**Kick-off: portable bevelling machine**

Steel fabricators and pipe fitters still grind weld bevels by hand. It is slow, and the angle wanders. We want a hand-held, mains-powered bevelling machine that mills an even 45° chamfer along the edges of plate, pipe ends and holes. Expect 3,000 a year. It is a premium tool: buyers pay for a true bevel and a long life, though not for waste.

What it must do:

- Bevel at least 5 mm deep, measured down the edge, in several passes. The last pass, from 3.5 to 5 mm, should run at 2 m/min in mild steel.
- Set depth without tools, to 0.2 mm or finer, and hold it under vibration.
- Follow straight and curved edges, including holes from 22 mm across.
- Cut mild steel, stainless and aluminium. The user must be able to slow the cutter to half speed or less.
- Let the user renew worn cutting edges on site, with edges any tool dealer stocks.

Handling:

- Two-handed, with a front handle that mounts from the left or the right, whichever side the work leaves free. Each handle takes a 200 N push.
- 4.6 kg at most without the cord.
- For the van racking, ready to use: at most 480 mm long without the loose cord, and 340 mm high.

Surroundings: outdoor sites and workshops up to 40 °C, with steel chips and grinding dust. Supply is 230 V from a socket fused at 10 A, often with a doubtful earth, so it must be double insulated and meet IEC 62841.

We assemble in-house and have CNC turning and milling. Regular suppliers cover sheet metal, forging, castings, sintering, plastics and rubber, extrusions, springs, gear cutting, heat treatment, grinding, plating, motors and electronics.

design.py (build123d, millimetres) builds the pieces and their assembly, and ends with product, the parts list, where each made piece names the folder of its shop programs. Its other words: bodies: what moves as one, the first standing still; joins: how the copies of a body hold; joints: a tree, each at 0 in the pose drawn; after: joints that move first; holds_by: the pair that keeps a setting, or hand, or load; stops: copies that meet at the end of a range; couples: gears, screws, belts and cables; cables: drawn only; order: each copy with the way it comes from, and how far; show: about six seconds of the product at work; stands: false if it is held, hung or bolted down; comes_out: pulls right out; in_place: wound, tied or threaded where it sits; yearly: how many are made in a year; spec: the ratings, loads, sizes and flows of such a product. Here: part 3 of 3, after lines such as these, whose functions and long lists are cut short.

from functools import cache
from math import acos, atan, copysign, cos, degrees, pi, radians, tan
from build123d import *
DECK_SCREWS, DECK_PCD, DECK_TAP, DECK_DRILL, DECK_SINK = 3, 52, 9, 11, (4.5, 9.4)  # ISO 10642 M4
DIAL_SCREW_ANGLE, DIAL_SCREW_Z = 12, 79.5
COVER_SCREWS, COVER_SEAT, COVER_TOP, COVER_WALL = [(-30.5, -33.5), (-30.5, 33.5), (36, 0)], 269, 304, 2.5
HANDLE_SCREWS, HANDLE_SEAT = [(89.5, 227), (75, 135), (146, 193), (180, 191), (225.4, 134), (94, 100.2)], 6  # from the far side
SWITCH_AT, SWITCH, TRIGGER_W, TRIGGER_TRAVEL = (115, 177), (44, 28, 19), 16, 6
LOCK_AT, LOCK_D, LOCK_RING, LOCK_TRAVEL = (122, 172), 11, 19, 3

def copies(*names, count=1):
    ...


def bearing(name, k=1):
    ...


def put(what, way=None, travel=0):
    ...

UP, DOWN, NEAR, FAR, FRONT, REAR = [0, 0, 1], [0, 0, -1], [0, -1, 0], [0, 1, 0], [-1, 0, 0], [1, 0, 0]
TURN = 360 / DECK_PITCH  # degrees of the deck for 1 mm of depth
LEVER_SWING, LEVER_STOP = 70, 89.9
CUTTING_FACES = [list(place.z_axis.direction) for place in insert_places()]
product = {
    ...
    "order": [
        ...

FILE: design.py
        put("Carbon brush-1", NEAR, 38), put("Carbon brush-2", FAR, 38), put("Brush cap-1", NEAR, 10), put("Brush cap-2", FAR, 10),
        put("Motor cover-1", UP, 40), put(copies("Cover screw", count=3), UP, 60),
        {"group": "speed dial", "steps": [put(copies("Potentiometer body", "Potentiometer shaft")), put("Speed wheel-1", FRONT, 14)]},
        {"group": "cord", "steps": [put("Mains cord-1"), put("Cord guard-1", FRONT, 105)]},
        {"group": "handle", "steps": [
            put("Near handle-1"), put("@speed dial", FAR, 32), put(copies("Switch body", "Trigger", "Lock pin"), FAR, 30), put("Capacitor-1", FAR, 15),
            put("@cord", FAR, 15), put("Cord clamp-1", FAR, 8), put(copies("Clamp screw", count=2), FAR, 15)]},
        put("@handle", NEAR, 60), put("Far handle-1", FAR, 55), put(copies("Handle screw", count=len(HANDLE_SCREWS)), FAR, 35),
        {"group": "roller", "steps": [
            put("Guide roller-1"), put(bearing("Roller bearing"), DOWN, 6), put("Roller spacer-1", UP, 8), put(bearing("Roller bearing", 2), UP, 6)]},

        {"group": "cutter", "steps": [
            put("Milling head-1"), *[put(f"{name}-{k + 1}", way, 25) for k, way in enumerate(CUTTING_FACES) for name in ("Cutting insert", "Insert screw")],
            put("@roller", DOWN, 18), put("Roller nut-1", DOWN, 8)]},
        put("@cutter", DOWN, 24),

        {"group": "deck", "steps": [
            put("Deck body-1"), put("Deck plate-1", DOWN, 5), put(copies("Deck screw", count=DECK_SCREWS), DOWN, 12), put("Clamp ring-1", UP, 25),
            put(copies("Clamp bolt", "Clamp lever"), FRONT, 55), put("Dial ring-1", UP, 12), put("Dial screw-1", list(Vector(REAR).rotate(Axis.Z, DIAL_SCREW_ANGLE)), 6)]},
        put("@deck", DOWN, 95),
        {"group": "front handle", "steps": [
            put("Handle bar-1"), put("Handle pin-1", NEAR, 20), put("Grip nut-1", NEAR, 20), put("Locking nut-1", NEAR, 46), put("Retaining ring-1", NEAR, 22),
            put("Front grip-1", NEAR, 22), put("Grip washer-1", NEAR, 110), put("Grip screw-1", NEAR, 130)]},
        put("@front handle", FAR, 34),
    ],
    "show": [
        {"move": {"lever": LEVER_SWING}, "seconds": 0.4}, {"move": {"depth": -3 * TURN}, "seconds": 1.8}, {"move": {"lever": 0}, "seconds": 0.4},
        {"move": {"speed": 120}, "seconds": 0.5}, {"move": {"trigger": TRIGGER_TRAVEL}, "seconds": 0.3}, {"move": {"lock": LOCK_TRAVEL}, "seconds": 0.3},
        {"move": {"motor": 360 * 20}, "seconds": 2.5, "steady": True},
    ],
    "stands": False,
    "spec": {
        "volts": 230, "watts": 1500, "grams": 4600, "size": [None, None, COVER_TOP],
        "loads": [{"on": "Front grip-1", "newtons": 250, "way": DOWN}, {"on": "Near handle-1", "newtons": 250, "way": DOWN, "at": [165, 0, 204]},
                  {"joint": "spindle", "newton_metres": 4}],
    },
}
